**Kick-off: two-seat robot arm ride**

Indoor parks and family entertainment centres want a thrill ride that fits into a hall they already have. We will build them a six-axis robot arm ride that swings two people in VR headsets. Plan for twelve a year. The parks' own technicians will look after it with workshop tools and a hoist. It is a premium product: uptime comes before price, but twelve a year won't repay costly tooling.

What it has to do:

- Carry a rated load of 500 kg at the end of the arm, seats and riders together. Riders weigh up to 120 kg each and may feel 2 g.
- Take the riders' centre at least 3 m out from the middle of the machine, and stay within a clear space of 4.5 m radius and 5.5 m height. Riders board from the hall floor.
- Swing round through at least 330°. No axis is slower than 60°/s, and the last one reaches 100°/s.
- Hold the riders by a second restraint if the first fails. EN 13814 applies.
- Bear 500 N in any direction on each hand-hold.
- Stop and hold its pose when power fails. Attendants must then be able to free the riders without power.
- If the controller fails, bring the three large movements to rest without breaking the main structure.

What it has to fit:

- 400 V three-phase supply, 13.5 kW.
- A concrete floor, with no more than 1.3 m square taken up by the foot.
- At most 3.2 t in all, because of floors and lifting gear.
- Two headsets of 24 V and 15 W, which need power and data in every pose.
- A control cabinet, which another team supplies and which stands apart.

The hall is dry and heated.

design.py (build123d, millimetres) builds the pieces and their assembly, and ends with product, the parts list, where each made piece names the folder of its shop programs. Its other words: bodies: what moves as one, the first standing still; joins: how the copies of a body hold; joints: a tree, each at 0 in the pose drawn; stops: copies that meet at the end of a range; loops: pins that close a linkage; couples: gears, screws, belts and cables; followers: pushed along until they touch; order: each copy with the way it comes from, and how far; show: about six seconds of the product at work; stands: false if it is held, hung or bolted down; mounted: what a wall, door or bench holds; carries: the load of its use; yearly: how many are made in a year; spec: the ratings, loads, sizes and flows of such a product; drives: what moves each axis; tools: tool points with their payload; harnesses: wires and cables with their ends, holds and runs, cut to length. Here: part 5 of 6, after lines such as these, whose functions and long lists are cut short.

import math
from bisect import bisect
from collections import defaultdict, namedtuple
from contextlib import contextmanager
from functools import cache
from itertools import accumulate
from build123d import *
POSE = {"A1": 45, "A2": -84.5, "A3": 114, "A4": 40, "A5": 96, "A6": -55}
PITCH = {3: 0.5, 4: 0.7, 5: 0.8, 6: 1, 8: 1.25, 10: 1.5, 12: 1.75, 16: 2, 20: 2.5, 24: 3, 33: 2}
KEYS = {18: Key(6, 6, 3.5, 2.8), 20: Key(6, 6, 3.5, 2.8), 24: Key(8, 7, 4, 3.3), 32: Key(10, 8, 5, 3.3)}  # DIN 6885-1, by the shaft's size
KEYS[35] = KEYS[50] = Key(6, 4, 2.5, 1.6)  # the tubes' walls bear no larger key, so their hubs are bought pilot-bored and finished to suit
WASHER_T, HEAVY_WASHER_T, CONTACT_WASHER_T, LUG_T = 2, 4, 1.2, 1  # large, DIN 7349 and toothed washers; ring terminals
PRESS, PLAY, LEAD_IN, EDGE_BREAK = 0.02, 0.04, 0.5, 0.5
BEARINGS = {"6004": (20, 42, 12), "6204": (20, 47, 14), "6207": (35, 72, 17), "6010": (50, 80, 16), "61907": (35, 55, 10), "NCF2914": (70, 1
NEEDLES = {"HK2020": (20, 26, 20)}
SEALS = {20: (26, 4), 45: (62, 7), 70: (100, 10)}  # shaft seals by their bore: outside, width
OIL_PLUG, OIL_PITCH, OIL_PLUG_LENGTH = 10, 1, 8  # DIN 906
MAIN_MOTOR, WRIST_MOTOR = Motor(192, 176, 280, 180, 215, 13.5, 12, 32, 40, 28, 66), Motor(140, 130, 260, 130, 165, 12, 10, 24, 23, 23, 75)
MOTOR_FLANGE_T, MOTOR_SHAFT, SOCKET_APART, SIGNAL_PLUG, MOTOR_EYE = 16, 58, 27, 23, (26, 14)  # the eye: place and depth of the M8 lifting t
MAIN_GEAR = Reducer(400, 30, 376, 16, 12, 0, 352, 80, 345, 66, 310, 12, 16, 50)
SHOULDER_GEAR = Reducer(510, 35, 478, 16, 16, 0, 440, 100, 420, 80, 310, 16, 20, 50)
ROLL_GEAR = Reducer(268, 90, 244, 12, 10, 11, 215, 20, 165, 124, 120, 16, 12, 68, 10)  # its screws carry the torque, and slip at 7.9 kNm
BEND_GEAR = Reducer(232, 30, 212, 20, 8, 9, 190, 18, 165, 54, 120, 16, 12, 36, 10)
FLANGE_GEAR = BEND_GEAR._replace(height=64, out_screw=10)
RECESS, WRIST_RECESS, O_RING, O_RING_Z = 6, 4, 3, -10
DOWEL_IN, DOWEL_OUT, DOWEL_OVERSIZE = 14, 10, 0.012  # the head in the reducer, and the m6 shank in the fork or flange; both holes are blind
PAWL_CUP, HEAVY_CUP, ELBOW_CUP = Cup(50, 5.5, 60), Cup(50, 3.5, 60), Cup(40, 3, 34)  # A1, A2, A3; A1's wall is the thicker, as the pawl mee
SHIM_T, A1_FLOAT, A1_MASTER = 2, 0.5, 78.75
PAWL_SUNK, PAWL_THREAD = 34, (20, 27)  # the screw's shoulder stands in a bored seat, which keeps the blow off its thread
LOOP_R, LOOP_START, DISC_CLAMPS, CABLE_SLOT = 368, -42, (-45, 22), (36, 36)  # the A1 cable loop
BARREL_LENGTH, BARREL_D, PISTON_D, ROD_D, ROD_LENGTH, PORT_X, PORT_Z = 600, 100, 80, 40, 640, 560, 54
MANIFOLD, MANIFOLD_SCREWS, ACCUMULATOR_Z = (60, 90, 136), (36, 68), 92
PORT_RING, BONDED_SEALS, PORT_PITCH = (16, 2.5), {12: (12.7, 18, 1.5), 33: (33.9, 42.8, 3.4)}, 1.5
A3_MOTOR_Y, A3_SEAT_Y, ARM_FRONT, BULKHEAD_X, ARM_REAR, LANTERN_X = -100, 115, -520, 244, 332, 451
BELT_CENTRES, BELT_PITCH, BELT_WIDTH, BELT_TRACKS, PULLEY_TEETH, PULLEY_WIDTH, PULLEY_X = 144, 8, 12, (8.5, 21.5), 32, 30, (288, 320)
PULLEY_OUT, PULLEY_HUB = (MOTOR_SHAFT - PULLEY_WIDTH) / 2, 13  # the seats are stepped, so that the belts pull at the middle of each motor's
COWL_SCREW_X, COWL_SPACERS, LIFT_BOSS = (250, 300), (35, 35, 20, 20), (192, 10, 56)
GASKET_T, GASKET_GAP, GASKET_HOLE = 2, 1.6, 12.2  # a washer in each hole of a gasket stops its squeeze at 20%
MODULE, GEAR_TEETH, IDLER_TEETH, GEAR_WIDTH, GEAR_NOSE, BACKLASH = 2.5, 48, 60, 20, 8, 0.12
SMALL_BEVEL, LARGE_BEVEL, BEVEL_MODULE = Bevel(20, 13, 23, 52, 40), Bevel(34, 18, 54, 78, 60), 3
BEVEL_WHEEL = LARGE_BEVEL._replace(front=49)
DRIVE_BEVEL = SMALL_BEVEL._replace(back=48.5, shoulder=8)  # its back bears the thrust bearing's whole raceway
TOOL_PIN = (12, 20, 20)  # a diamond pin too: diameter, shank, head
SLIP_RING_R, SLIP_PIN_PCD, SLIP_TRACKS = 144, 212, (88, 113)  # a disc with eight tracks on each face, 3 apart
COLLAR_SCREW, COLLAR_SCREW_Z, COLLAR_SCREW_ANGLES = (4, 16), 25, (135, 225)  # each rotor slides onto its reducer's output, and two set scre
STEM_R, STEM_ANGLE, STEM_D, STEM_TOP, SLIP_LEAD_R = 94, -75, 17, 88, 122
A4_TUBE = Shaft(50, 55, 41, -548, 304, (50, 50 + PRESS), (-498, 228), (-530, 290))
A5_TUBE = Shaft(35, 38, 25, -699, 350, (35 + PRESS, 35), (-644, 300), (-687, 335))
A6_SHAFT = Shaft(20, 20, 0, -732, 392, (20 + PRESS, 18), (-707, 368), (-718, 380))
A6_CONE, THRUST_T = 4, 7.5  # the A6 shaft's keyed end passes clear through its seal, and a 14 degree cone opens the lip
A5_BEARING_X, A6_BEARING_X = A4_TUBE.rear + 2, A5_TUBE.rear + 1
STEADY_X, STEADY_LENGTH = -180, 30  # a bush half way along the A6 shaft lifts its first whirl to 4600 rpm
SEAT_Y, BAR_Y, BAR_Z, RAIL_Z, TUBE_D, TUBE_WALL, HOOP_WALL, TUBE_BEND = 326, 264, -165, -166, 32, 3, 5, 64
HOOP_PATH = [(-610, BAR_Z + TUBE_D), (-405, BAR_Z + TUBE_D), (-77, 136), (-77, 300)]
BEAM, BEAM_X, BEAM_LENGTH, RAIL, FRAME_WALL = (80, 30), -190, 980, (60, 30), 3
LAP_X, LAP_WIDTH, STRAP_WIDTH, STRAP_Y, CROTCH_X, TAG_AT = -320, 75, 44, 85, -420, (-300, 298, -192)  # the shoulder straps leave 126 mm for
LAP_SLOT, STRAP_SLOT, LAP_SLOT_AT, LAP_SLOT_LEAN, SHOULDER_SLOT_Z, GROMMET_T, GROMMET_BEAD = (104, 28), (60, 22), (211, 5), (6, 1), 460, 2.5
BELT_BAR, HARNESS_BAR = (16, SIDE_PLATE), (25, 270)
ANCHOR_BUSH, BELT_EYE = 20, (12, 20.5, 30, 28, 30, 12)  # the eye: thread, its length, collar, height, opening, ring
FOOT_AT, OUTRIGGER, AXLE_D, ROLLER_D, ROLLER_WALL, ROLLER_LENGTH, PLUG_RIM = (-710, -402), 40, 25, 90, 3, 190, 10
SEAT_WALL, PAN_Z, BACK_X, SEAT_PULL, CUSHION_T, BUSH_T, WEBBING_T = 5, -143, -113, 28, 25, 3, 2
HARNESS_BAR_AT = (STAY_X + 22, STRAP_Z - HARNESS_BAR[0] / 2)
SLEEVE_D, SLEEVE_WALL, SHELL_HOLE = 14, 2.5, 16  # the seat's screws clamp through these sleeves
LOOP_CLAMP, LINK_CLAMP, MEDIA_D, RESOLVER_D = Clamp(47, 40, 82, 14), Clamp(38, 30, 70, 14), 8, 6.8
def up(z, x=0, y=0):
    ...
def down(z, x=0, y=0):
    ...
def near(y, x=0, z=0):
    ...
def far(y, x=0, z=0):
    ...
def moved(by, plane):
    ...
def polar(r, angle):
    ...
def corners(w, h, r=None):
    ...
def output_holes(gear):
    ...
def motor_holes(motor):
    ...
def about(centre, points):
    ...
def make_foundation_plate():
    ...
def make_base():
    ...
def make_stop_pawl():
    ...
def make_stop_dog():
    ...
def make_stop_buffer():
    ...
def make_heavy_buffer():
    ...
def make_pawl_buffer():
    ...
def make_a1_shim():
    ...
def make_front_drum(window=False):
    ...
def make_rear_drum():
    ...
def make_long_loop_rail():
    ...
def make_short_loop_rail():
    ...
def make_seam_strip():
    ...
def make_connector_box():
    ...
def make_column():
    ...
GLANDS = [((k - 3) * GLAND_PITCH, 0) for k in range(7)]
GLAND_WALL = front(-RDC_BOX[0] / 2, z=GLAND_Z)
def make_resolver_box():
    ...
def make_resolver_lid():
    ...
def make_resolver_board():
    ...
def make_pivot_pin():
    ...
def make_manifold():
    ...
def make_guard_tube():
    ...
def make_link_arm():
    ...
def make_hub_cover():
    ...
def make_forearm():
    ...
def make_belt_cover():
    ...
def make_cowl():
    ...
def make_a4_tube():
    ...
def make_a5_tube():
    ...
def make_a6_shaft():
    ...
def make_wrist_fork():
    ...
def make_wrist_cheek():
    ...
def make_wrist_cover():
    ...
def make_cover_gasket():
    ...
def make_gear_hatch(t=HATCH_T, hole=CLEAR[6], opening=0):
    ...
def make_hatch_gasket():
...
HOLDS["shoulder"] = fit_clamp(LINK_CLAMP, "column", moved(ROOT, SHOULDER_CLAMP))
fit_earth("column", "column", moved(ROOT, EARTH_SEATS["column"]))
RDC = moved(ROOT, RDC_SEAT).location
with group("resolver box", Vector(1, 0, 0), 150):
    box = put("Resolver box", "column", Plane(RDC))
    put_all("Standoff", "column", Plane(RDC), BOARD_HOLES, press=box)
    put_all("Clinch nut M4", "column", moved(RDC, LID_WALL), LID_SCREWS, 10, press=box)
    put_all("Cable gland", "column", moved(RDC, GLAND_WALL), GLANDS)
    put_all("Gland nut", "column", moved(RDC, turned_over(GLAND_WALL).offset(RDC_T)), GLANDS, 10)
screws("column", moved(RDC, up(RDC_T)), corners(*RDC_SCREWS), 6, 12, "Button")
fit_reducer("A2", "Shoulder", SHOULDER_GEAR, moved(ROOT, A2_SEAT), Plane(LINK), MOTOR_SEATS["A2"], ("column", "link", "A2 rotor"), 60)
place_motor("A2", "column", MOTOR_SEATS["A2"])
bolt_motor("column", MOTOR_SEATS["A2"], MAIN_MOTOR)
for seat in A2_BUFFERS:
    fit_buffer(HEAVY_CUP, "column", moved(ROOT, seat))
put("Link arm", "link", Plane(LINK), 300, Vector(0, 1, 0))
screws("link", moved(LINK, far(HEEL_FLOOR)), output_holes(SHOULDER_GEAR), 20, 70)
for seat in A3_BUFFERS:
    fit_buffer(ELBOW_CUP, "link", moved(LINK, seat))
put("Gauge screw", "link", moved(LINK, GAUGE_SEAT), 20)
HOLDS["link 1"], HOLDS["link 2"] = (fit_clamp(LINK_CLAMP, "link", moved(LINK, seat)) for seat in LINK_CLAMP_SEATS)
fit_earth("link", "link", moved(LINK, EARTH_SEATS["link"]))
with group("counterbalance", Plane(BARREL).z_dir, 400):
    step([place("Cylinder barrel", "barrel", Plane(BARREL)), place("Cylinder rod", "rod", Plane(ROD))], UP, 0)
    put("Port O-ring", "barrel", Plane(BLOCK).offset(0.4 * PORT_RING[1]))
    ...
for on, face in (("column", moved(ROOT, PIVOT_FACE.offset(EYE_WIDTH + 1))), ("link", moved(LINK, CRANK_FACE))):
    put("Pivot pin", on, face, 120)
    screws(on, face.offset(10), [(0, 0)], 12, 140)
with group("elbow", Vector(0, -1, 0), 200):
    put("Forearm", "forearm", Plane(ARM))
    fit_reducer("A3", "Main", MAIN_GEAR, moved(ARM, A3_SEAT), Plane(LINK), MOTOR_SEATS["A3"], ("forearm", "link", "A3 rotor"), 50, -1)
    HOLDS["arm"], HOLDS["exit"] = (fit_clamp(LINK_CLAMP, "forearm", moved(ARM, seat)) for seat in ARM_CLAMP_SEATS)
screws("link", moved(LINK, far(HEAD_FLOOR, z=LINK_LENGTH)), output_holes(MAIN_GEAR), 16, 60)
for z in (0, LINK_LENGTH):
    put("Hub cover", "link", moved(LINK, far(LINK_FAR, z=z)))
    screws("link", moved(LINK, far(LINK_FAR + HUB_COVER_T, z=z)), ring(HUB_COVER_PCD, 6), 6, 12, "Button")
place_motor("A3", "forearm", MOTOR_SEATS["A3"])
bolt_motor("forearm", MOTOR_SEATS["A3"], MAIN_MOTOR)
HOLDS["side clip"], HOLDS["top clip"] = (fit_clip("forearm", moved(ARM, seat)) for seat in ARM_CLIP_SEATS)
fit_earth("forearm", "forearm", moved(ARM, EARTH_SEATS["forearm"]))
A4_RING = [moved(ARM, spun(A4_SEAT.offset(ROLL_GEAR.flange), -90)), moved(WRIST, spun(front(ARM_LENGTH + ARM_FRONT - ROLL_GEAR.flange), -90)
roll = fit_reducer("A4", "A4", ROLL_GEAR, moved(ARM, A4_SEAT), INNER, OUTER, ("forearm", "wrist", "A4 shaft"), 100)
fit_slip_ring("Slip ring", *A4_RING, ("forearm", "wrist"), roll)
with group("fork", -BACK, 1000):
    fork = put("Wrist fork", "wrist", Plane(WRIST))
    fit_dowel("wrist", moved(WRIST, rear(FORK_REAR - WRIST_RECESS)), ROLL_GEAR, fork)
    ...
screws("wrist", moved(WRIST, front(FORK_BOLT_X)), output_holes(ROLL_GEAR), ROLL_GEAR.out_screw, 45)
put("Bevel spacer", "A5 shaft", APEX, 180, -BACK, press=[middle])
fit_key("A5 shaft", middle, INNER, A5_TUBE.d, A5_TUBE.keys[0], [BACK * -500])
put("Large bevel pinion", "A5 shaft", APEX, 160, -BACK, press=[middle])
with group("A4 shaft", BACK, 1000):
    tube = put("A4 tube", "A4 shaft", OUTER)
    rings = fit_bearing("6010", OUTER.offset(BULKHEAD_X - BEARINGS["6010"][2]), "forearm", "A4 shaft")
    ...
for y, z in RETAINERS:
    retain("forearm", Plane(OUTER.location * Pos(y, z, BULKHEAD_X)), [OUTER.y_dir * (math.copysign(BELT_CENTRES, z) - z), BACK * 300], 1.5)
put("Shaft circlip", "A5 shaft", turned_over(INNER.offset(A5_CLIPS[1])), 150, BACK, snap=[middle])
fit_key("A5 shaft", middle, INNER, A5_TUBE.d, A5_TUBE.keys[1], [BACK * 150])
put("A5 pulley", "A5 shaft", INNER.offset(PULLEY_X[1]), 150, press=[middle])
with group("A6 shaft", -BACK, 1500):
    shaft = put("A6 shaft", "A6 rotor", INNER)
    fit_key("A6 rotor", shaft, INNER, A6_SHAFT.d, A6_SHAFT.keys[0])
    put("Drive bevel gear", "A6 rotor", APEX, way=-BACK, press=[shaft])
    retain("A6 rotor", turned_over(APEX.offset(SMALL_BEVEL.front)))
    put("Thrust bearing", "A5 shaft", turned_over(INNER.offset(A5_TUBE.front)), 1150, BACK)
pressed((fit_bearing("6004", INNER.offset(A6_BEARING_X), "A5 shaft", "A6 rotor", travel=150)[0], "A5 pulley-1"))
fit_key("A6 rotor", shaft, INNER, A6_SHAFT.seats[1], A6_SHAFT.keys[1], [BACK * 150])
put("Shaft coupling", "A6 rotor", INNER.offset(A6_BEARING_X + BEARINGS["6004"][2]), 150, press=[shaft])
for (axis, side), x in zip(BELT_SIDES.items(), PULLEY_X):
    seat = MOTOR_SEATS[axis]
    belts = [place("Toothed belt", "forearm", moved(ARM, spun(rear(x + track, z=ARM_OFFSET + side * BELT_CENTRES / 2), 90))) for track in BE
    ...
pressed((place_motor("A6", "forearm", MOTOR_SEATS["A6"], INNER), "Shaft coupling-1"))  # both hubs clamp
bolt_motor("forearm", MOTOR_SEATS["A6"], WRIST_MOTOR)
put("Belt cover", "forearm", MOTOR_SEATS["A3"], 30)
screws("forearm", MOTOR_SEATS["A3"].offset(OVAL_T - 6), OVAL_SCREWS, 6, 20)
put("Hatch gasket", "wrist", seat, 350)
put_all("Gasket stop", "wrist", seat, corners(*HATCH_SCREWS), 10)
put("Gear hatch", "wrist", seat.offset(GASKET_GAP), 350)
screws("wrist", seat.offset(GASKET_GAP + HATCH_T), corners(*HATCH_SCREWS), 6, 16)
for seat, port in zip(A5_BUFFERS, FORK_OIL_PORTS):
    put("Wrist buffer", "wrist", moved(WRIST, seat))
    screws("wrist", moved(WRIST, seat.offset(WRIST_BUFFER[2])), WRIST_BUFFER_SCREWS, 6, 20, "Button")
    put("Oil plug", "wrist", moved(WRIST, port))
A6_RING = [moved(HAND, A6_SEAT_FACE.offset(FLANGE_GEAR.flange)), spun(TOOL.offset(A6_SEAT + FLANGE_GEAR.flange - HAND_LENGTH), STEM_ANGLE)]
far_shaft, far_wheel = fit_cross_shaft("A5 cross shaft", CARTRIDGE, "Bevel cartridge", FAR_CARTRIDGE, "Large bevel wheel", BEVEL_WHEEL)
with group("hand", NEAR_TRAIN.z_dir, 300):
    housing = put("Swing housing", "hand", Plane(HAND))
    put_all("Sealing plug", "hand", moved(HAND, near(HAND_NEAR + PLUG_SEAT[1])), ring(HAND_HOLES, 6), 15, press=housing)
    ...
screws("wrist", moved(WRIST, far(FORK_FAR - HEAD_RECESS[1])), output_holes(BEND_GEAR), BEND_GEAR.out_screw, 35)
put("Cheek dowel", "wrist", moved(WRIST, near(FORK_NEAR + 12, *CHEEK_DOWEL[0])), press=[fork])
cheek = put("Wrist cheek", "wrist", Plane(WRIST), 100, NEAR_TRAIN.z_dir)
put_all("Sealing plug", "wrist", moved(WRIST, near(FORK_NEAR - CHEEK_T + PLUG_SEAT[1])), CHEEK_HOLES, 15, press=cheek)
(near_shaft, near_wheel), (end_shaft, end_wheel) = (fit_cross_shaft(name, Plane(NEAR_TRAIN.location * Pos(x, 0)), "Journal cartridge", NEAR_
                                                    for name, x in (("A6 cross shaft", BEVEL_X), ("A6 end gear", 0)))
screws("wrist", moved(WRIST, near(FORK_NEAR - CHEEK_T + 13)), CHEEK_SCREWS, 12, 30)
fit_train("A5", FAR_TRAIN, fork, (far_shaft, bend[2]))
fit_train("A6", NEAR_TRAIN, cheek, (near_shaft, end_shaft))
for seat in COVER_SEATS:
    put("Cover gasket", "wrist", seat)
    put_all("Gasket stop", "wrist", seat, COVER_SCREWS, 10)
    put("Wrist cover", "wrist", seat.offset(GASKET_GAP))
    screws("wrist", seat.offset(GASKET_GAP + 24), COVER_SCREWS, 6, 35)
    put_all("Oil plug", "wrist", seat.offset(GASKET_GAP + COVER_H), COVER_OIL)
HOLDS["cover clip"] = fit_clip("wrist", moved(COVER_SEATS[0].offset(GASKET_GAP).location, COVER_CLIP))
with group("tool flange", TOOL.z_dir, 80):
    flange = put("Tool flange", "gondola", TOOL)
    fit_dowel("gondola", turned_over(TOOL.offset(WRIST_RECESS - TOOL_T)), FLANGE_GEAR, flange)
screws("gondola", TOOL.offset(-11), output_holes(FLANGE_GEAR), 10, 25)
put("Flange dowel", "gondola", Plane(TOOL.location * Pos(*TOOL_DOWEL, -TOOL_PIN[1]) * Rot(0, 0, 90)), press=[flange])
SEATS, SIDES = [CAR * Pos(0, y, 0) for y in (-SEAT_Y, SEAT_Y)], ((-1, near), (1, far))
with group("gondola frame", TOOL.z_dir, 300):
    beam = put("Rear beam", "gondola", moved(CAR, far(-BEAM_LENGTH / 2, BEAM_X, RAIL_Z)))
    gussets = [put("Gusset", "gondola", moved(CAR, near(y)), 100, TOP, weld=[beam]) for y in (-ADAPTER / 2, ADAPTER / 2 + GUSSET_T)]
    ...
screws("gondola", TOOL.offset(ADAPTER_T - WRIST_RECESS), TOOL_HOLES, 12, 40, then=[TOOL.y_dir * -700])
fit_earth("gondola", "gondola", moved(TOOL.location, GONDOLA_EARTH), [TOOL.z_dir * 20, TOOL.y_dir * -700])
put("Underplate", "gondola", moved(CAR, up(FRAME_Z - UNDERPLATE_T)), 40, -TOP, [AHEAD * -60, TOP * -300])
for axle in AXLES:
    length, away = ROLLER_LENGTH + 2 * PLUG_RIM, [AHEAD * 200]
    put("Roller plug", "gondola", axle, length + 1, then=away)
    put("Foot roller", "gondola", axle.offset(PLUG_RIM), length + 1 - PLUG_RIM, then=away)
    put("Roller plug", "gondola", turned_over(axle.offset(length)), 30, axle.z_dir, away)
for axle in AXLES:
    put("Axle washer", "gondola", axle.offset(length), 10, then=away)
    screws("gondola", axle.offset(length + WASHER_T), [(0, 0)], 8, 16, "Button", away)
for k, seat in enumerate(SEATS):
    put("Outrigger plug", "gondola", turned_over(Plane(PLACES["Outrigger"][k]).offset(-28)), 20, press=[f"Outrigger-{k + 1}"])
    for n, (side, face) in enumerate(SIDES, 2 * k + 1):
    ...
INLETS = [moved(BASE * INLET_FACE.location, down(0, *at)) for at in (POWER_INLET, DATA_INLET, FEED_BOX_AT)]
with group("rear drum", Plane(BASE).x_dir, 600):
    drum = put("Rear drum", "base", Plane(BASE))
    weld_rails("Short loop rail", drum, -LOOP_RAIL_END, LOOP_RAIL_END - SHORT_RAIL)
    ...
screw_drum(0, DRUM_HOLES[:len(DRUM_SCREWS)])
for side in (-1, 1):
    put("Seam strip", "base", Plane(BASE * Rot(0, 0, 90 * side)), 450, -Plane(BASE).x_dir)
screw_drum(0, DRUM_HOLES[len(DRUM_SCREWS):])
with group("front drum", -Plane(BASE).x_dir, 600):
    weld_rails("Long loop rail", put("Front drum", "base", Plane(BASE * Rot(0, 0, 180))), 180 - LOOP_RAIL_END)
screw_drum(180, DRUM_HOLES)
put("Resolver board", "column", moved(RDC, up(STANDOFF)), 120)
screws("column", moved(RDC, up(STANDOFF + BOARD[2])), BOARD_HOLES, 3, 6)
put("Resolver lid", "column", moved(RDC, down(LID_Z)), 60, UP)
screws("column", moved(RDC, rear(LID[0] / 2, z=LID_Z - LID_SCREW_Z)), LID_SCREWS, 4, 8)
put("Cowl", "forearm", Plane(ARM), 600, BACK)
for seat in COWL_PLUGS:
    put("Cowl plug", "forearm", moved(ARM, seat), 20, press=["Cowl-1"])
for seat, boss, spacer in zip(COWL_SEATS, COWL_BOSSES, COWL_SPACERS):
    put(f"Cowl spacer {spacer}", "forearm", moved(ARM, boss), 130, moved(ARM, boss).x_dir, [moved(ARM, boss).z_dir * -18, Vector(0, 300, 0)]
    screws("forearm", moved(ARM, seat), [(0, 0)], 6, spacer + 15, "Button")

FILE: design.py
# ======== Wiring
# Rails, all fused in the cabinet, whose stop button takes the drives' power away and drops the brakes:
#   six servo drives, 400 V, by the power inlet and one screened cable a motor: A1 to A3 23 A at rated torque, up to 68 A for a second (6 x 6);
#     A4 to A6 10 A, 19 A for a second (6 x 2.5);
#   earth, on a core of each motor's cable, on a 4 mm2 wire each to the connector box, base, column, link arm and forearm, and through the slip rings to the gondola;
#   six brake outputs, 24 V, 1.5 A each, on two cores of the same cables;
#   logic, 24 V, 0.4 A, from the cabinet's buffered supply by the data inlet to the resolver board. Its two processors each read all six resolvers, keep the turns,
#     and report on an RS-485 line of their own; the cabinet stops the arm if they differ. Screens end all round in the plugs and the EMC glands;
#   gondola, 24 V, 2 A, by the feed box and two slip rings to both headsets, with their data pairs, the screen, and both channels of each buckle switch for the stop circuit;
#   buckle release, 24 V, 0.6 A, on a pair of the same cable. The cabinet's safety relay switches both poles, and only in the boarding pose with the brakes shut.
ENDS, RUNS, CABLES = {}, [], []
COLOURS = "white brown green yellow grey pink blue red black violet orange turquoise grey-pink red-blue green-yellow clear".split()


def spot(frame, *point):
    return xyz((frame * Pos(*point)).position)


def end(name, on, by, plane, **words):
    ENDS[name] = {"on": on, "by": by, "at": xyz(plane.origin), "out": xyz(plane.z_dir), "row": xyz(plane.y_dir), **words}


def earth_end(name):
    screw, seat = EARTHS[name]
    ENDS[f"{name} earth"] = {"on": screw, "by": "ring M6", "at": xyz(seat.origin), "out": xyz(seat.x_dir), "row": xyz(seat.z_dir)}


def hold(name, frame, at, along, **words):
    HOLDS[name] = {"at": spot(frame, *at), "along": xyz(moved(frame, Plane(at, z_dir=along)).z_dir), **words}


def run(first, length, last, frame=None, *points, **words):
    RUNS.append({"via": [first, length, *(spot(frame, *p) for p in points), last], **words})


def cable(kind, d, first, last, nets, amps=(), pins=None, colours=COLOURS):
    cores = [[net, str(pins[k] if pins else k + 1), str(k + 1), colours[k], amps[k] if k < len(amps) else 0.05] for k, net in enumerate(nets)]
    CABLES.append({"kind": kind, "d": d, "from": first, "to": last, "cores": cores})


for name, face, by, depth, amps in zip(("Power inlet", "Data inlet", "Feed box"), INLETS, ("heavy-duty 46", "M23 12", "M23 17"), (22, 14, 10), (40, 7, 7)):
    end(name, f"{name}-1", by, turned_over(face.offset(-depth)), drawn=f"{name}-1", amps=amps)
for k, axis in enumerate(AXES):
    m, amps, mm2, d = (MAIN_MOTOR, 23, 6, 16.6) if k < 3 else (WRIST_MOTOR, 10, 2.5, 12)
    for name, by, y in (("power", f"M{m.plug} 6", -SOCKET_APART), ("resolver", "M23 12", SOCKET_APART)):
        end(f"{axis} {name}", MOTORS[axis][0], by, moved(MOTOR_SEATS[axis].location, down(m.length - m.socket_back, m.body / 2 + m.socket_out, y)),
            keyed="lengths and marker sleeves", fitted_in_place=k > 1)
    cable(f"6x{mm2} screened robot cable 600 V", d, "Power inlet", f"{axis} power", [f"{axis}_{net}" for net in ("U", "V", "PE", "BRAKE+", "BRAKE-", "W")],
          (amps, amps, 0, 1.5, 1.5, amps), range(6 * k + 1, 6 * k + 7), ["black", "brown", "green-yellow", "red", "white", "grey"])
    cable("4x2x0.25 screened robot cable", RESOLVER_D, f"board {k + 1}", f"{axis} resolver", ["EXC_P", "EXC_N", *(f"{wave}{k + 1}_{pole}" for wave in ("SIN", "COS") for pole in "PN"), f"TEMP{k + 1}", "GND"])
cable("4x2x0.25 screened robot cable", RESOLVER_D, "Data inlet", "board 7", ["+24V", "GND", "LINE1_A", "LINE1_B", "LINE2_A", "LINE2_B"], (0.4, 0.4))

# ---- Base and column
loop = lambda angle, z: (*polar(LOOP_R - 6, angle), z)
hold("base", BASE, (*polar(356, -26), 195), (-0.42, -0.9, -0.1))
hold("disc", ROOT, (60, 390, 670), (-1, 0.15, 0.2))
hold("bowl", ROOT, (-155, 70, 705), (-0.1, -1, 0))
hold("fan", ROOT, (230, -30, 690), (1, 0.3, 0))
run("Power inlet", 250, "base", cover="tape")
run("Data inlet", 335, "base")
run("Feed box", 380, "base")
run("base", 101, "deck", cover="sleeve")
run("deck", 2180, "disc 1", ROOT, *(loop(a, 190) for a in (-25, -60, -95, -152)), loop(-173, 240), loop(-182, 358), loop(-173, 478), *(loop(a, 527) for a in (-152, -100, -70)), cover="spiral")
run("disc 1", 428, "disc 2", ROOT, (*polar(LOOP_R, -12), 527), cover="spiral")
run("disc 2", 430, "disc", ROOT, (*polar(LOOP_R, 54), 586), cover="sleeve")
run("disc", 450, "bowl", ROOT, (-110, 290, 700), (-142, 170, 700), cover="braid")
ENDS["A1 power"].update(exit=[-1, 0, 0], row=[0, 1, 0])  # an angled plug
run("bowl", 300, "A1 power", ROOT, (-185, -50, 725))
run("bowl", 700, "A2 power", ROOT, (-165, -60, 800), (-272, -86, 940), (-430, -90, 900))

run("bowl", 640, "A2 resolver", ROOT, (-165, -60, 820), (-272, -86, 955), (-400, -100, 930))
run("bowl", 650, "fan", ROOT, (-140, -100, 700), (0, -185, 700), (130, -100, 695), cover="braid")
run("fan", 270, "A1 resolver", ROOT, (150, -65, 670), (80, -100, 652))
for k, ((y, _), length) in enumerate(zip(GLANDS, (255, 245, 240, 240, 245, 255, 265)), 1):
    ENDS[f"board {k}"] = {"board": "Resolver board-1", "ref": f"J{k}", "keyed": "each lies behind its own gland", "fitted_in_place": True}
    hold(f"gland {k}", RDC * GLAND_WALL.location, (y, 0, 7.5), (0, 0, -1), by=f"Cable gland-{k}")
    run("fan", length, f"gland {k}")
    run(f"gland {k}", 105, f"board {k}")

# ---- Link arm and forearm
run("disc", 175, "shoulder", cover="sleeve")
run("shoulder", 1100, "link 1", ROOT, (-350, 440, 720), (-500, 450, 930), (-520, 440, 1200), cover="sleeve")
run("link 1", 362, "link 2", cover="sleeve")
run("link 2", 1200, "arm", LINK, (20, 480, 1050), (-20, 600, 1280), (-190, 600, 1380), (-300, 400, 1310), cover="sleeve")
run("arm", 700, "exit", ARM, (-275, 80, 128), (-180, 0, 135), (40, -50, 153), (140, -95, 152), cover="sleeve")
for name, z, lengths in (("power", -SOCKET_APART, (540, 228, 355, 340)), ("resolver", SOCKET_APART, (505, 210, 395, 360))):
    run("exit", lengths[0], f"A3 {name}", ARM, (375, -145, 75 + z / 2), (300, -150, z), (190, -150, z))
    for axis, length in zip(("A4", "A5", "A6"), lengths[1:]):
        run("exit", length, f"{axis} {name}")

# ---- Earth
EARTH_WIRES = []
for pin, (name, branch, length) in enumerate((("box", "base", 400), ("base", "base", 200), ("column", "disc", 180), ("link", "link 1", 165), ("forearm", "exit", 145)), 37):
    earth_end(name)
    run(branch, length, f"{name} earth")
    EARTH_WIRES.append(["PE", f"Power inlet.{pin}", f"{name} earth.1", "4 mm2 green-yellow flex"])

# ---- Over the wrist to the gondola
MEDIA = ["CAR_24V", "CAR_0V", *(f"DATA{k}{pole}" for k in (1, 2) for pole in "+-"), *(f"BUCKLE{k}_{core}" for k in (1, 2) for core in ("TEST", "A", "B")), "RELEASE+", "RELEASE-", "PE", "SCREEN"]
end("stator 1", "Slip ring stator-1", "M17 17", moved(A4_RING[0].location, down(0, SLIP_RING_R)), fitted_in_place=True)
end("rotor 1", "Slip ring rotor-1", "M17 17", moved(A4_RING[1].location, up(29, SLIP_RING_R)))
end("stator 2", "A6 slip ring stator-1", "mould", moved(A6_RING[0].location, down(0, SLIP_LEAD_R)))
end("rotor 2", "A6 slip ring rotor-1", "M17 17", moved(A6_RING[1].location, up(STEM_TOP, STEM_R)))
for first, last in (("Feed box", "stator 1"), ("rotor 1", "stator 2")):
    cable("8x2x0.34 screened robot cable", MEDIA_D, first, last, MEDIA, (1.3, 1.3))
hold("hose 1", ARM, (240, -134, 88), (-1, 0.1, 0.25))
hold("hose 2", ARM, (40, -120, 126), (-1, 0.08, 0.25))
run("exit", 425, "hose 1", ARM, (350, -150, 115), (300, -155, 68))
run("hose 1", 206, "hose 2", cover="conduit 16")
run("hose 2", 110, "side clip")
run("side clip", 260, "top clip", ARM, (-150, -85, 235))
run("top clip", 390, "stator 1", ARM, (-430, -8, 215))
run("rotor 1", 420, "cover clip", WRIST, (300, 90, 150), (300, 185, 70))
run("cover clip", 560, "stator 2", WRIST, (30, 240, 0))
hold("gondola", CAR, (-105, 0, 240), (-0.3, 0, 1))
run("rotor 2", 155, "gondola", cover="spiral")
earth_end("gondola")
run("gondola", 215, "gondola earth")
for k, (seat, side, to_buckle) in enumerate(zip(SEATS, (1, -1), (260, 370)), 1):
    hold(f"hoop {k}", seat, (HOOP_PATH[-1][0], side * 175, HOOP_PATH[-1][1] + TUBE_D / 2 + 5), (0, -side, 0), tie=f"Side hoop-{k}")
    hold(f"bar {k}", seat, (HARNESS_BAR_AT[0] + HARNESS_BAR[0] / 2 + 4, side * (HARNESS_BAR[1] / 2 - 10), HARNESS_BAR_AT[1]), (0, side, 0), tie=f"Harness bar-{k}")
    end(f"headset {k}", f"Headset-{k}", "M8 4", moved(seat * HEAD_AT, (far if side > 0 else near)(side * 102, 12, -22)), keyed="marker sleeves")
    end(f"buckle {k}", f"Seat belt-{k}", "M8 5", moved(seat, BUCKLE_SOCKET))
    run("gondola", 185, f"hoop {k}", cover="spiral")
    run(f"hoop {k}", 210, f"bar {k}", seat, (-45, side * 105, 385))
    run(f"bar {k}", 560, f"headset {k}", seat, (-60, side * 190, 540), (-130, side * 220, 680), (-220, side * 230, 590))  # slack for the tallest rider
    run(f"hoop {k}", to_buckle, f"buckle {k}", seat, (-25, side * 120, 360), (-25, BUCKLE_SOCKET.origin.Y + side * 25, 470))
    cable("2x2x0.25 screened cable", 5.2, "rotor 2", f"headset {k}", MEDIA[:2] + MEDIA[2 * k:2 * k + 2], (0.65, 0.65), (1, 2, 2 * k + 1, 2 * k + 2))
    nets = ["RELEASE+", "RELEASE-", *MEDIA[3 + 3 * k:6 + 3 * k]]
    cable("5x0.25 cable", 4.8, "rotor 2", f"buckle {k}", nets, (0.3, 0.3), [MEDIA.index(net) + 1 for net in nets])
WIRES = {"Arm": EARTH_WIRES, "Wrist": [], "Gondola": [["PE", f"rotor 2.{MEDIA.index('PE') + 1}", "gondola earth.1", "0.75 mm2 green-yellow flex"]]}
HARNESSES = []
for name, root, after in (("Arm", "Power inlet", "@rear drum"), ("Wrist", "rotor 1", "@tool flange"), ("Gondola", "rotor 2", "Tether reel-2")):
    nodes = {root}
    for _ in RUNS:
        nodes.update(*[pair for r in RUNS if (pair := {r["via"][0], r["via"][-1]}) & nodes])
    HARNESSES.append({"name": name, "after": after, "ends": {n: e for n, e in ENDS.items() if n in nodes}, "holds": {n: h for n, h in HOLDS.items() if n in nodes},
                      "runs": [r for r in RUNS if r["via"][0] in nodes], "cables": [c for c in CABLES if c["from"] in nodes], "wires": WIRES[name]})


# ======== What each piece is made of, or bought as
BLACK = "black paint"
MADE = {
    ("ductile iron", BLACK): "Base, Column, Link arm, Wrist fork, Swing housing",
    ("aluminium A356", BLACK): "Forearm, Belt cover, Wrist cover",
    ("mild steel S235", BLACK): "Foundation plate, Front drum, Rear drum, Seam strip, Connector box, Resolver box, Resolver lid, Hub cover, Gear hatch, Guard tube, Stop buffer, "
                                "Heavy buffer, Pawl buffer, Long loop rail, Short loop rail",
    ("mild steel S235", "steel"): "A1 shim",
    ("structural steel S355", BLACK): "Wrist cheek, Manifold, Adapter, Gusset, Rear beam, Bearer, Cross tie, Bar stub, Outrigger, Foot axle, Grab bar, Inner grab bar, Side hoop, Side plate, Back stay, "
                                      "Anchor tie, Anchor bush, Belt bar, Harness bar, Belt lug",
    ("wear steel 450 HB", BLACK): "Stop pawl, Stop dog",
    ("alloy steel 42CrMo4", "steel"): "Pivot pin, A4 tube, A5 tube, A6 shaft, Cross shaft, Pinion shaft, Idler pin",
    ("steel C45", "steel"): "Pinion spacer, Bevel spacer, Bevel cartridge, Journal cartridge, Tool flange",
    ("structural steel S355", "blackened steel"): "Seat sleeve, Back sleeve",
    ("aluminium 5052-H32", "aluminium"): "Underplate",
    ("aluminium 6061-T6", "aluminium"): "Foot roller",
    ("acetal (POM)", "black plastic"): "Roller plug",
    ("HDPE", "black plastic"): "Cowl",
    ("ABS", "black plastic"): "Seat shell",
    ("PP", "#1f8a5a plastic"): "Pull tag",
    ("foam", "black rubber"): "Seat cushion, Back cushion, Lumbar pad",
    ("rubber NBR", "black rubber"): "Cover gasket, Hatch gasket",
    ("TPU", "black rubber"): "Wrist buffer",
    ("FR4", "green"): "Resolver board"}
PIECES = {name: {"folder": name.lower().replace(" ", "_"), "material": material, "finish": finish} for (material, finish), names in MADE.items() for name in names.split(", ")}


def threads(d, z0, z1, points=((0, 0),), male=False, pitch=None):
    return [{"male": male, "d": d, "pitch": pitch or PITCH[d], "from": xyz((*p, z0)), "to": xyz((*p, z1))} for p in points]


def bought(name, parts, finish="steel", material="steel", **words):
    """parts: each piece of the unit with its grams, or its grams and threads."""
    for piece, facts in parts.items():
        grams, tapping = facts if isinstance(facts, tuple) else (facts, None)
        PIECES[piece] = {"bought": name, "finish": finish, "material": material, "grams": grams, **({"threads": tapping} if tapping else {}), **words}


def output_threads(g):
    return threads(g.out_screw, g.height, g.height - 2 * g.out_screw - 2, output_holes(g))


def cross_threads(d, x, y, z, depth):
    """A pair that go in from both sides."""
    return [{"male": False, "d": d, "pitch": PITCH[d], "from": [x, side * y, z], "to": [x, side * (y - depth), z]} for side in (-1, 1)]


bought("AC servo motor 400 V 8 kW 14 A at 3000 rpm, 47 Nm 23 A at stall, 140 Nm peak, with 24 V spring brake and resolver",
       {"Main motor housing": 25000, "Main motor rotor": 10000, "Main motor brake": 3700, "Main motor resolver": 300}, BLACK)
bought("AC servo motor 400 V 5 kW 9 A at 3000 rpm, 18 Nm 10 A at stall, 34 Nm peak, with 24 V spring brake and resolver",
       {"Wrist motor housing": (12000, cross_threads(8, 0, WRIST_MOTOR.body / 2, *MOTOR_EYE)), "Wrist motor rotor": 4700, "Wrist motor brake": 2000, "Wrist motor resolver": 300}, BLACK)
bought("cycloidal reducer 250:1, 10 kNm, sealed, without main bearings, with a floating carrier and a motor seat",
       {"A1 reducer case": 26000, "A1 reducer output": (69000, output_threads(MAIN_GEAR) + threads(12, MAIN_GEAR.height, MAIN_GEAR.height - 24, motor_holes(MAIN_MOTOR))),
        "A1 reducer input": 1700}, BLACK)
bought("cycloidal reducer 250:1, 10 kNm, sealed, with main bearings",
       {"Main reducer case": 28000, "Main reducer output": (72000, output_threads(MAIN_GEAR)), "A3 reducer input": 3700}, BLACK)
bought("cycloidal reducer 255:1, 15 kNm, sealed, with main bearings",
       {"Shoulder reducer case": 50000, "Shoulder reducer output": (145000, output_threads(SHOULDER_GEAR)), "A2 reducer input": 3000}, BLACK)
bought("hollow cycloidal reducer 231:1, 3.4 kNm, sealed, with main bearings",
       {"A4 reducer case": 20000, "A4 reducer output": (20000, output_threads(ROLL_GEAR)), "A4 reducer input": 700}, BLACK)
bought("cycloidal reducer 231:1, 3.4 kNm, sealed, with main bearings",
       {"A5 reducer case": 7000, "A5 reducer output": (9000, output_threads(BEND_GEAR)), "A5 reducer input": (800, threads(8, 101, 85))}, BLACK)
bought("cycloidal reducer 149:1, 2.1 kNm, sealed, with main bearings",
       {"A6 reducer case": 7000, "A6 reducer output": (10000, output_threads(FLANGE_GEAR)), "A6 reducer input": 300}, BLACK)
bought("crossed roller slewing bearing 420 x 620 x 65, sealed", {"Slewing ring inner": 32000, "Slewing ring outer": 40000})
for size, (d, od, width) in BEARINGS.items():
    grams = round((od ** 2 - d ** 2) * width / 450)
    kind = f"full-complement cylindrical roller bearing {size}" if size.startswith("NCF") else f"ball bearing {size}-2RS C3"
    bought(f"{kind}, {d} x {od} x {width}", {f"Bearing {size} outer ring": grams, f"Bearing {size} inner ring": grams})
for size, (d, od, width) in NEEDLES.items():
    bought(f"needle bearing {size}, {d} x {od} x {width}", {f"Needle bearing {size}": od})
bought("needle thrust bearing AXK 2035 with two LS 2035 raceway washers 2.75 thick, 20 x 35 x 7.5", {"Thrust bearing": 33})
bought("sintered bronze bush ISO 2795 20 x 25 x 30, oiled", {"Steady bush": 36}, "bronze", "sintered bronze")
for d, (od, width) in SEALS.items():
    bought(f"shaft seal {d} x {od} x {width}, FKM", {f"Shaft seal {d}": round((od ** 2 - d ** 2) * width / 750)}, "black rubber", "rubber FKM")
bought("shaft circlip DIN 471 35 x 1.5, groove 33 x 1.6", {"Shaft circlip": 4}, "blackened spring steel", "spring steel")
bought("bore circlip DIN 472 42 x 1.75, groove 44.5 x 1.85", {"Bore circlip": 5}, "blackened spring steel", "spring steel")
bought("taper screw plug DIN 906 M10 x 1, sealant-coated", {"Oil plug": (4, threads(OIL_PLUG, 0, -OIL_PLUG_LENGTH, male=True, pitch=OIL_PITCH))}, "blackened steel")
bought("hardened and ground diamond locating pin, shank 10 m6 x 10, head 10 f7 x 14", {"Reducer dowel": 11})
bought("hardened and ground diamond locating pin, shank 12 m6 x 20, head 12 f7 x 20", {"Flange dowel": 29})
bought("shoulder screw ISO 7379 25 x 60, M20, 12.9", {"Pawl screw": (410, threads(PAWL_THREAD[0], 0, -PAWL_THREAD[1], male=True))}, "blackened steel")
bought("heavy washer DIN 7349 8.4 x 21 x 4", {"Heavy washer": 9}, "blackened steel")
bought("toothed conical contact washer NF E 25-511 6.1 x 12 x 1.2", {"Contact washer": 1}, "zinc steel", "spring steel")
bought("soft blanking plug 20", {"Cowl plug": 2}, "black rubber", "TPE")
for gear in (MAIN_GEAR, SHOULDER_GEAR, ROLL_GEAR, BEND_GEAR):
    bought(f"O-ring {gear.spigot - 5} x {O_RING} NBR", {f"O-ring {gear.spigot}": gear.spigot // 37}, "black rubber", "rubber NBR")
bought("hydraulic pull cylinder 80/40 x 435, 350 bar, with spherical plain bearings in its eyes, breather and accumulator saddle",
       {"Cylinder barrel": (22000, threads(10, PORT_Z, PORT_Z - 24, about((PORT_X, 0), corners(*MANIFOLD_SCREWS)))), "Cylinder rod": 8500}, BLACK)
bought("bladder accumulator 4 l, 350 bar, M33 x 2", {"Accumulator": (14000, threads(33, 0, -22, male=True))}, BLACK)
bought("pressure gauge 63, 400 bar, M12 x 1.5", {"Pressure gauge": (220, threads(12, 0, -12, male=True, pitch=PORT_PITCH))})
bought("fill and bleed coupling with check valve and cap, 630 bar, M12 x 1.5", {"Fill valve": (70, threads(12, 0, -12, male=True, pitch=PORT_PITCH))}, "zinc steel")
bought("bursting disc plug 330 bar with splash cap, M12 x 1.5", {"Bursting plug": (45, threads(12, 0, -12, male=True, pitch=PORT_PITCH))}, "blackened steel")
for m, (d, od, t) in BONDED_SEALS.items():
    bought(f"bonded seal {d} x {od} x {t}, nitrile, 400 bar", {f"Bonded seal M{m}": round((od ** 2 - d ** 2) * t / 200)}, "zinc steel")
bought("expanding sealing plug 8 x 8.5, ball type", {"Sealing plug": 3})
bought("eye bolt DIN 580 M20", {"Eye bolt": (450, threads(20, 0, -30, male=True))}, "zinc steel")
bought("mitre gear m3 z20, bore 20, hardened and ground", {"Small bevel gear": 270})
bought("mitre gear m3 z20, bore 20, hardened and ground, hub faced to order to 48.5 from the apex", {"Drive bevel gear": 255})
bought("mitre gear m3 z34, hardened and ground, finished to order to bore 35 with a 6 mm keyway", {"Large bevel pinion": 800})
bought("mitre gear m3 z34, bore 20, hardened and ground", {"Large bevel wheel": 920})
for piece, teeth, bore, grams in (("Spur gear", GEAR_TEETH, "20 H7 with a 6 mm keyway", 1730), ("Idler gear", IDLER_TEETH, "47 P6 with a shoulder", 2500)):
    bought(f"ground spur gear m{MODULE} z{teeth} x {GEAR_WIDTH}, case-hardened, flanks ISO 1328 grade 5 with tip relief, finished to order to bore {bore}", {piece: grams})
for piece, bore, seat, grams in (("A4 pulley", A4_TUBE.d, ", a 55 bearing seat", 870), ("A5 pulley", A5_TUBE.d, ", a 42 bearing seat", 980), ("Motor pulley", WRIST_MOTOR.shaft, "", 1200)):
    bought(f"steel timing pulley 8M-32S-21, finished to order to bore {bore} with a {KEYS[bore].width} mm keyway{seat} and set screw", {piece: grams})
bought("timing belt 8M-544-12, polyurethane with carbon cords", {"Toothed belt": 31}, "black rubber", "rubber")
bought("bellows coupling 60 Nm, keyed clamping hubs 18 and 24", {"Shaft coupling": 450}, "aluminium", "aluminium")
bought("parallel key DIN 6885 A 6 x 6 x 18", {"Key": 5})
bought("low parallel key 6 x 4 x 18", {"Low key": 3})
COLLAR_THREADS = [{"male": False, "d": COLLAR_SCREW[0], "pitch": PITCH[COLLAR_SCREW[0]], "from": xyz(port.offset(COLLAR_SCREW[1] + 1).origin), "to": xyz(port.origin)} for port in COLLAR_PORTS]
bought("pancake slip ring, bore 165, two-sided, 16 ways, 3 A, with M17 sockets, torque pins and set-screw collar", {"Slip ring stator": 700, "Slip ring rotor": (600, COLLAR_THREADS)}, BLACK, "aluminium")
bought("pancake slip ring, bore 165, two-sided, 16 ways, 3 A, with a stator lead, an axial M17 socket, torque pins and set-screw collar",
       {"A6 slip ring stator": 680, "A6 slip ring rotor": (800, COLLAR_THREADS)}, BLACK, "aluminium")
for d in (LOOP_CLAMP.d, LINK_CLAMP.d):
    bought(f"hinged conduit clamp {d}", {f"Conduit clamp {d}": 60}, "black plastic", "PA6")
bought("P-clip 8", {"Cable clip": 3}, "black plastic", "PA6")
bought("EMC cable gland M16 x 1.5, with a contact spring for the screen", {"Cable gland": (22, threads(16, 0, -6, male=True, pitch=1.5))}, "steel", "brass")
bought("gland lock nut M16 x 1.5", {"Gland nut": (3, threads(16, 0, 3, pitch=1.5))}, "brass", "brass")
bought("modular heavy-duty bulkhead connector 24 B, 46 poles, 500 V, 40 A on the motors' poles", {"Power inlet": 380}, "grey paint", "aluminium")
bought("M23 flange socket, 12 poles", {"Data inlet": 45}, "steel", "brass")
bought("gondola feed box 24 V, fused 2 A, with M23 sockets", {"Feed box": 900}, BLACK, "aluminium")
bought("closed rubber grip 32 x 235", {"Grip": 140}, "black rubber", "rubber")
for piece, (w, h) in (("Bearer plug", RAIL), ("Outrigger plug", (OUTRIGGER, OUTRIGGER))):
    bought(f"soft ribbed tube plug {w} x {h}", {piece: w * h // 180}, "black rubber", "TPE")
for piece, d, wall in (("Hoop plug", TUBE_D, HOOP_WALL), ("Buffer cap", *ELBOW_CUP[:2]), ("Heavy cap", *HEAVY_CUP[:2]), ("Pawl cap", *PAWL_CUP[:2])):
    bought(f"soft ribbed plug for round tube {d}, wall {wall}", {piece: d // 6}, "black rubber", "TPE")
bought("large washer 8.4 x 30 x 2", {"Large washer": 10}, "blackened steel")
bought("large washer 8.4 x 40 x 2", {"Axle washer": 19}, "blackened steel")
for length in sorted(set(COWL_SPACERS)):
    bought(f"aluminium spacer 6.4 x 16 x {length}", {f"Cowl spacer {length}": length // 2}, "aluminium", "aluminium")
bought("rubber washer 14.5 x 30 x 4", {"Seat bush": 3}, "black rubber", "rubber")
bought("five-point ride harness with snap hooks, wrap ends and adjusters; spring-locked buckle with 24 V 0.3 A release solenoid, operator's key, two-channel lock switch and M8 socket",
       {"Seat belt": (2000, cross_threads(4, *TAG_AT, 5))}, "black rubber", "fabric")
bought("two-point ride lap belt with steel anchor plates and a self-locking buckle that opens by the operator's key", {"Backup belt": 550}, "black rubber", "fabric")
bought("eye bolt DIN 580 M12", {"Belt eye": (180, threads(12, 0, -BELT_EYE[1], male=True))}, "zinc steel")
for piece, (w, h) in (("Lap grommet", LAP_SLOT), ("Strap grommet", STRAP_SLOT)):
    bought(f"harness slot grommet {w} x {h}", {piece: w // 6}, "black rubber", "rubber", flexible=True)
bought("VR headset 24 V 15 W with earphones and M8 socket", {"Headset": 650}, "white plastic", "ABS")
bought("spring tether reel with 900 mm of cord", {"Tether reel": 40}, "black plastic", "PA6")
for piece, standard in (("Foot bolt", "ISO4017 M24x80"), ("Lock nut", "ISO7040 M8"), ("Cheek dowel", "ISO2338 10x32"), ("Gasket stop", "ISO7089 M6"),
                        ("Set screw", "ISO4026 M6x12"), ("Collar set screw", "ISO4026 M4x16"), ("Earth screw", "ISO4762 M6x12"), ("Standoff", "STANDOFF M3x12"), ("Clinch nut M4", "CLINCH M4"), ("Clinch nut M6", "CLINCH M6"),
                        ("Port O-ring", "ORING 16x2.5"), ("Gauge screw", "ISO4017 M10x16")):
    PIECES[piece] = {"bought": standard}
for piece in PLACES:
    if " screw " in piece:
        PIECES[piece] = {"bought": piece.replace("Cap screw", "ISO4762").replace("Button screw", "ISO7380"), "finish": "blackened steel"}


def placed(name, part):
    return [at * part for at in PLACES[name]]


if __name__ == "__main__":
    assembly = Compound(children=[
        *placed("Base", make_base()),  # Base
        *placed("Column", make_column()),  # Column
        *placed("Link arm", make_link_arm()),  # Link arm
        *placed("Wrist fork", make_wrist_fork()),  # Wrist fork
        *placed("Swing housing", make_swing_housing()),  # Swing housing
        *placed("Forearm", make_forearm()),  # Forearm
        *placed("Belt cover", make_belt_cover()),  # Belt cover
        *placed("Wrist cover", make_wrist_cover()),  # Wrist cover
        *placed("Foundation plate", make_foundation_plate()),  # Foundation plate
        *placed("Front drum", make_front_drum()),  # Front drum
        *placed("Rear drum", make_rear_drum()),  # Rear drum
        *placed("Seam strip", make_seam_strip()),  # Seam strip
        *placed("Long loop rail", make_long_loop_rail()),  # Long loop rail
        *placed("Short loop rail", make_short_loop_rail()),  # Short loop rail
        *placed("Connector box", make_connector_box()),  # Connector box
        *placed("Resolver box", make_resolver_box()),  # Resolver box
        *placed("Resolver lid", make_resolver_lid()),  # Resolver lid
        *placed("Hub cover", make_hub_cover()),  # Hub cover
        *placed("Gear hatch", make_gear_hatch()),  # Gear hatch
        *placed("Guard tube", make_guard_tube()),  # Guard tube
        *placed("Stop buffer", make_stop_buffer()),  # Stop buffer
        *placed("Heavy buffer", make_heavy_buffer()),  # Heavy buffer
        *placed("A1 shim", make_a1_shim()),  # A1 shim
        *placed("Pawl buffer", make_pawl_buffer()),  # Pawl buffer
        *placed("Stop pawl", make_stop_pawl()),  # Stop pawl
        *placed("Stop dog", make_stop_dog()),  # Stop dog
        *placed("Wrist buffer", make_wrist_buffer()),  # Wrist buffer

        *placed("Wrist cheek", make_wrist_cheek()),  # Wrist cheek
        *placed("Manifold", make_manifold()),  # Manifold
        *placed("Adapter", make_adapter()),  # Adapter
        *placed("Gusset", make_gusset()),  # Gusset
        *placed("Rear beam", make_rear_beam()),  # Rear beam
        *placed("Bearer", make_bearer()),  # Bearer
        *placed("Cross tie", make_cross_tie()),  # Cross tie
        *placed("Bar stub", make_bar_stub()),  # Bar stub
        *placed("Outrigger", make_outrigger()),  # Outrigger
        *placed("Foot axle", make_foot_axle()),  # Foot axle
        *placed("Grab bar", make_grab_bar()),  # Grab bar
        *placed("Inner grab bar", make_inner_grab_bar()),  # Inner grab bar
        *placed("Side hoop", make_side_hoop()),  # Side hoop
        *placed("Side plate", make_side_plate()),  # Side plate
        *placed("Belt lug", make_belt_lug()),  # Belt lug
        *placed("Back stay", make_back_stay()),  # Back stay
        *placed("Belt bar", make_belt_bar()),  # Belt bar
        *placed("Harness bar", make_harness_bar()),  # Harness bar
        *placed("Anchor tie", make_anchor_tie()),  # Anchor tie
        *placed("Anchor bush", make_anchor_bush()),  # Anchor bush
        *placed("Pivot pin", make_pivot_pin()),  # Pivot pin
        *placed("A4 tube", make_a4_tube()),  # A4 tube
        *placed("A5 tube", make_a5_tube()),  # A5 tube
        *placed("A6 shaft", make_a6_shaft()),  # A6 shaft
        *placed("Cross shaft", make_cross_shaft()),  # Cross shaft
        *placed("Pinion shaft", make_pinion_shaft()),  # Pinion shaft
        *placed("Idler pin", make_idler_pin()),  # Idler pin
        *placed("Pinion spacer", make_pinion_spacer()),  # Pinion spacer
        *placed("Bevel spacer", make_bevel_spacer()),  # Bevel spacer
        *placed("Bevel cartridge", make_bevel_cartridge()),  # Bevel cartridge
        *placed("Journal cartridge", make_journal_cartridge()),  # Journal cartridge
        *placed("Tool flange", make_tool_flange()),  # Tool flange
        *placed("Seat sleeve", make_seat_sleeve()),  # Seat sleeve
        *placed("Back sleeve", make_back_sleeve()),  # Back sleeve
        *placed("Underplate", make_underplate()),  # Underplate
        *placed("Foot roller", make_foot_roller()),  # Foot roller
        *placed("Roller plug", make_roller_plug()),  # Roller plug
        *placed("Cowl", make_cowl()),  # Cowl
        *placed("Seat shell", make_seat_shell()),  # Seat shell
        *placed("Pull tag", make_pull_tag()),  # Pull tag
        *placed("Seat cushion", make_seat_cushion()),  # Seat cushion
        *placed("Back cushion", make_back_cushion()),  # Back cushion
        *placed("Lumbar pad", make_lumbar_pad()),  # Lumbar pad
        *placed("Cover gasket", make_cover_gasket()),  # Cover gasket
        *placed("Hatch gasket", make_hatch_gasket()),  # Hatch gasket
        *placed("Resolver board", make_resolver_board()),  # Resolver board
        *placed("Main motor housing", motor_housing(MAIN_MOTOR)),  # Main motor housing
        *placed("Main motor rotor", motor_rotor(MAIN_MOTOR)),  # Main motor rotor
        *placed("Main motor brake", motor_brake(MAIN_MOTOR)),  # Main motor brake
        *placed("Main motor resolver", motor_resolver(MAIN_MOTOR)),  # Main motor resolver
        *placed("Wrist motor housing", motor_housing(WRIST_MOTOR)),  # Wrist motor housing
        *placed("Wrist motor rotor", motor_rotor(WRIST_MOTOR)),  # Wrist motor rotor
        *placed("Wrist motor brake", motor_brake(WRIST_MOTOR)),  # Wrist motor brake
        *placed("Wrist motor resolver", motor_resolver(WRIST_MOTOR)),  # Wrist motor resolver
        *placed("Main reducer case", reducer_case(MAIN_GEAR)),  # Main reducer case
        *placed("Main reducer output", reducer_output(MAIN_GEAR)),  # Main reducer output
        *placed("A1 reducer case", reducer_case(MAIN_GEAR, gap=A1_FLOAT)),  # A1 reducer case
        *placed("A1 reducer output", reducer_output(MAIN_GEAR, motor_seat=True)),  # A1 reducer output
        *placed("A1 reducer input", reducer_input(MAIN_GEAR, -72, 60, (MAIN_MOTOR.shaft, 6, 60))),  # A1 reducer input
        *placed("A3 reducer input", reducer_input(MAIN_GEAR, -207, 60, (MAIN_MOTOR.shaft, -207, -155))),  # A3 reducer input
        *placed("Shoulder reducer case", reducer_case(SHOULDER_GEAR)),  # Shoulder reducer case
        *placed("Shoulder reducer output", reducer_output(SHOULDER_GEAR)),  # Shoulder reducer output
        *placed("A2 reducer input", reducer_input(SHOULDER_GEAR, -154, 60, (MAIN_MOTOR.shaft, -154, -102))),  # A2 reducer input
        *placed("A4 reducer case", reducer_case(ROLL_GEAR, slip_ring=True)),  # A4 reducer case
        *placed("A4 reducer output", reducer_output(ROLL_GEAR)),  # A4 reducer output
        *placed("A4 reducer input", reducer_input(ROLL_GEAR, -18, 30, (A4_TUBE.d + PLAY, -18, 30))),  # A4 reducer input
        *placed("A5 reducer case", reducer_case(BEND_GEAR)),  # A5 reducer case
        *placed("A5 reducer output", reducer_output(BEND_GEAR)),  # A5 reducer output
        *placed("A5 reducer input", reducer_input(BEND_GEAR, -14, 74, stub=27)),  # A5 reducer input
        *placed("A6 reducer case", reducer_case(FLANGE_GEAR, slip_ring=True)),  # A6 reducer case
        *placed("A6 reducer output", reducer_output(FLANGE_GEAR)),  # A6 reducer output
        *placed("A6 reducer input", reducer_input(FLANGE_GEAR, -16, 50, (20 + PLAY, -16, 10))),  # A6 reducer input
        *placed("Slewing ring inner", slewing_ring(False)),  # Slewing ring inner
        *placed("Slewing ring outer", slewing_ring(True)),  # Slewing ring outer
        *placed("Bearing 6004 outer ring", bearing_ring("6004", True)),  # Bearing 6004 outer ring
        *placed("Bearing 6004 inner ring", bearing_ring("6004", False)),  # Bearing 6004 inner ring
        *placed("Bearing 6204 outer ring", bearing_ring("6204", True)),  # Bearing 6204 outer ring
        *placed("Bearing 6204 inner ring", bearing_ring("6204", False)),  # Bearing 6204 inner ring
        *placed("Bearing 6207 outer ring", bearing_ring("6207", True)),  # Bearing 6207 outer ring
        *placed("Bearing 6207 inner ring", bearing_ring("6207", False)),  # Bearing 6207 inner ring
        *placed("Bearing 6010 outer ring", bearing_ring("6010", True)),  # Bearing 6010 outer ring
        *placed("Bearing 6010 inner ring", bearing_ring("6010", False)),  # Bearing 6010 inner ring
        *placed("Bearing 61907 outer ring", bearing_ring("61907", True)),  # Bearing 61907 outer ring
        *placed("Bearing 61907 inner ring", bearing_ring("61907", False)),  # Bearing 61907 inner ring
        *placed("Bearing NCF2914 outer ring", bearing_ring("NCF2914", True)),  # Bearing NCF2914 outer ring
        *placed("Bearing NCF2914 inner ring", bearing_ring("NCF2914", False)),  # Bearing NCF2914 inner ring
        *placed("Needle bearing HK2020", needle_bearing("HK2020")),  # Needle bearing HK2020
        *placed("Thrust bearing", sleeve(20.2, 34.9, 0, THRUST_T)),  # Thrust bearing
        *placed("O-ring 352", o_ring(MAIN_GEAR.spigot - 1.6 * O_RING, O_RING)),  # O-ring 352
        *placed("O-ring 440", o_ring(SHOULDER_GEAR.spigot - 1.6 * O_RING, O_RING)),  # O-ring 440
        *placed("O-ring 215", o_ring(ROLL_GEAR.spigot - 1.6 * O_RING, O_RING)),  # O-ring 215
        *placed("O-ring 190", o_ring(BEND_GEAR.spigot - 1.6 * O_RING, O_RING)),  # O-ring 190
        *placed("Cylinder barrel", make_cylinder_barrel()),  # Cylinder barrel
        *placed("Cylinder rod", make_cylinder_rod()),  # Cylinder rod
        *placed("Accumulator", make_accumulator()),  # Accumulator
        *placed("Pressure gauge", make_pressure_gauge()),  # Pressure gauge
        *placed("Fill valve", make_fill_valve()),  # Fill valve
        *placed("Bonded seal M12", sleeve(*BONDED_SEALS[12][:2], 0, BONDED_SEALS[12][2])),  # Bonded seal M12
        *placed("Bonded seal M33", sleeve(*BONDED_SEALS[33][:2], 0, BONDED_SEALS[33][2])),  # Bonded seal M33
        *placed("Sealing plug", make_sealing_plug()),  # Sealing plug
        *placed("Eye bolt", eye_bolt(20, 30, 40, 37, 40, 16)),  # Eye bolt
        *placed("Bursting plug", make_bursting_plug()),  # Bursting plug
        *placed("Oil plug", make_oil_plug()),  # Oil plug
        *placed("Cowl plug", make_cowl_plug()),  # Cowl plug
        *placed("Pawl screw", make_pawl_screw()),  # Pawl screw
        *placed("Steady bush", sleeve(A6_SHAFT.d + 2 * PLAY, A5_TUBE.bore - PLAY, 0, STEADY_LENGTH)),  # Steady bush
        *placed("Shaft seal 20", shaft_seal(20)),  # Shaft seal 20
        *placed("Shaft seal 45", shaft_seal(45)),  # Shaft seal 45
        *placed("Shaft seal 70", shaft_seal(70)),  # Shaft seal 70
        *placed("Shaft circlip", make_shaft_clip_ring()),  # Shaft circlip
        *placed("Bore circlip", make_bore_clip_ring()),  # Bore circlip
        *placed("Reducer dowel", diamond_pin(ROLL_GEAR.dowel, DOWEL_OUT, DOWEL_IN)),  # Reducer dowel
        *placed("Heavy washer", sleeve(8.4, 21, 0, HEAVY_WASHER_T)),  # Heavy washer
        *placed("Contact washer", sleeve(6.1, 12, 0, CONTACT_WASHER_T)),  # Contact washer
        *placed("Small bevel gear", bevel_gear(SMALL_BEVEL, 20)),  # Small bevel gear
        *placed("Drive bevel gear", bevel_gear(DRIVE_BEVEL, 20)),  # Drive bevel gear
        *placed("Large bevel pinion", bevel_gear(LARGE_BEVEL, A5_TUBE.d)),  # Large bevel pinion
        *placed("Large bevel wheel", bevel_gear(BEVEL_WHEEL, 20)),  # Large bevel wheel
        *placed("Spur gear", make_spur_gear()),  # Spur gear
        *placed("Idler gear", make_idler_gear()),  # Idler gear
        *placed("A4 pulley", pulley(A4_TUBE.d, nose=PULLEY_X[0] - BULKHEAD_X, bearing=("61907", A5_BEARING_X - PULLEY_X[0]))),  # A4 pulley
        *placed("A5 pulley", pulley(A5_TUBE.d - PRESS, PULLEY_HUB, -POSE["A4"], bearing=("6004", A6_BEARING_X - PULLEY_X[1]))),  # A5 pulley
        *placed("Motor pulley", pulley(WRIST_MOTOR.shaft - PRESS, PULLEY_HUB, nose=8)),  # Motor pulley
        *placed("Toothed belt", make_toothed_belt()),  # Toothed belt
        *placed("Shaft coupling", make_shaft_coupling()),  # Shaft coupling
        *placed("Key", parallel_key(KEYS[20])),  # Key
        *placed("Low key", parallel_key(KEYS[35])),  # Low key
        *placed("Slip ring stator", slip_ring_stator(lug=True)),  # Slip ring stator
        *placed("Slip ring rotor", slip_ring_rotor(lug=True)),  # Slip ring rotor
        *placed("A6 slip ring stator", slip_ring_stator(lug=False)),  # A6 slip ring stator
        *placed("A6 slip ring rotor", slip_ring_rotor(lug=False)),  # A6 slip ring rotor
        *placed("Conduit clamp 47", conduit_clamp(LOOP_CLAMP)),  # Conduit clamp 47
        *placed("Conduit clamp 38", conduit_clamp(LINK_CLAMP)),  # Conduit clamp 38
        *placed("Cable clip", make_cable_clip()),  # Cable clip
        *placed("Cable gland", make_cable_gland()),  # Cable gland
        *placed("Gland nut", nut(16, 20, 3)),  # Gland nut
        *placed("Power inlet", make_power_inlet()),  # Power inlet
        *placed("Data inlet", make_data_inlet()),  # Data inlet
        *placed("Feed box", make_feed_box()),  # Feed box
        *placed("Grip", make_grip()),  # Grip
        *placed("Bearer plug", tube_plug(*RAIL)),  # Bearer plug
        *placed("Outrigger plug", tube_plug(OUTRIGGER, OUTRIGGER)),  # Outrigger plug
        *placed("Hoop plug", round_plug(TUBE_D, HOOP_WALL)),  # Hoop plug
        *placed("Buffer cap", round_plug(*ELBOW_CUP[:2])),  # Buffer cap
        *placed("Heavy cap", round_plug(*HEAVY_CUP[:2])),  # Heavy cap
        *placed("Pawl cap", round_plug(*PAWL_CUP[:2])),  # Pawl cap
        *placed("Large washer", sleeve(8.4, 30, 0, WASHER_T)),  # Large washer
        *placed("Axle washer", sleeve(8.4, 40, 0, WASHER_T)),  # Axle washer
        *placed("Cowl spacer 20", sleeve(6.4, 16, 0, 20)),  # Cowl spacer 20
        *placed("Cowl spacer 35", sleeve(6.4, 16, 0, 35)),  # Cowl spacer 35
        *placed("Seat bush", sleeve(SLEEVE_D + 0.5, 30, 0, BUSH_T + 1)),  # Seat bush
        *placed("Seat belt", make_seat_belt()),  # Seat belt
        *placed("Backup belt", make_backup_belt()),  # Backup belt
        *placed("Headset", make_headset()),  # Headset
        *placed("Tether reel", make_tether_reel()),  # Tether reel
        *placed("Belt eye", eye_bolt(*BELT_EYE)),  # Belt eye
        *placed("Lap grommet", belt_grommet(LAP_SLOT, SEAT_WALL + 3)),  # Lap grommet
        *placed("Strap grommet", belt_grommet(STRAP_SLOT)),  # Strap grommet
        *placed("Foot bolt", hex_screw(24, 80, 36, 15)),  # Foot bolt
        *placed("Gauge screw", hex_screw(10, 16, 16, 6.4)),  # Gauge screw
        *placed("Lock nut", make_lock_nut()),  # Lock nut
        *placed("Cheek dowel", dowel(10, 32)),  # Cheek dowel
        *placed("Flange dowel", diamond_pin(*TOOL_PIN)),  # Flange dowel
        *placed("Gasket stop", sleeve(6.4, 12, 0, GASKET_GAP)),  # Gasket stop
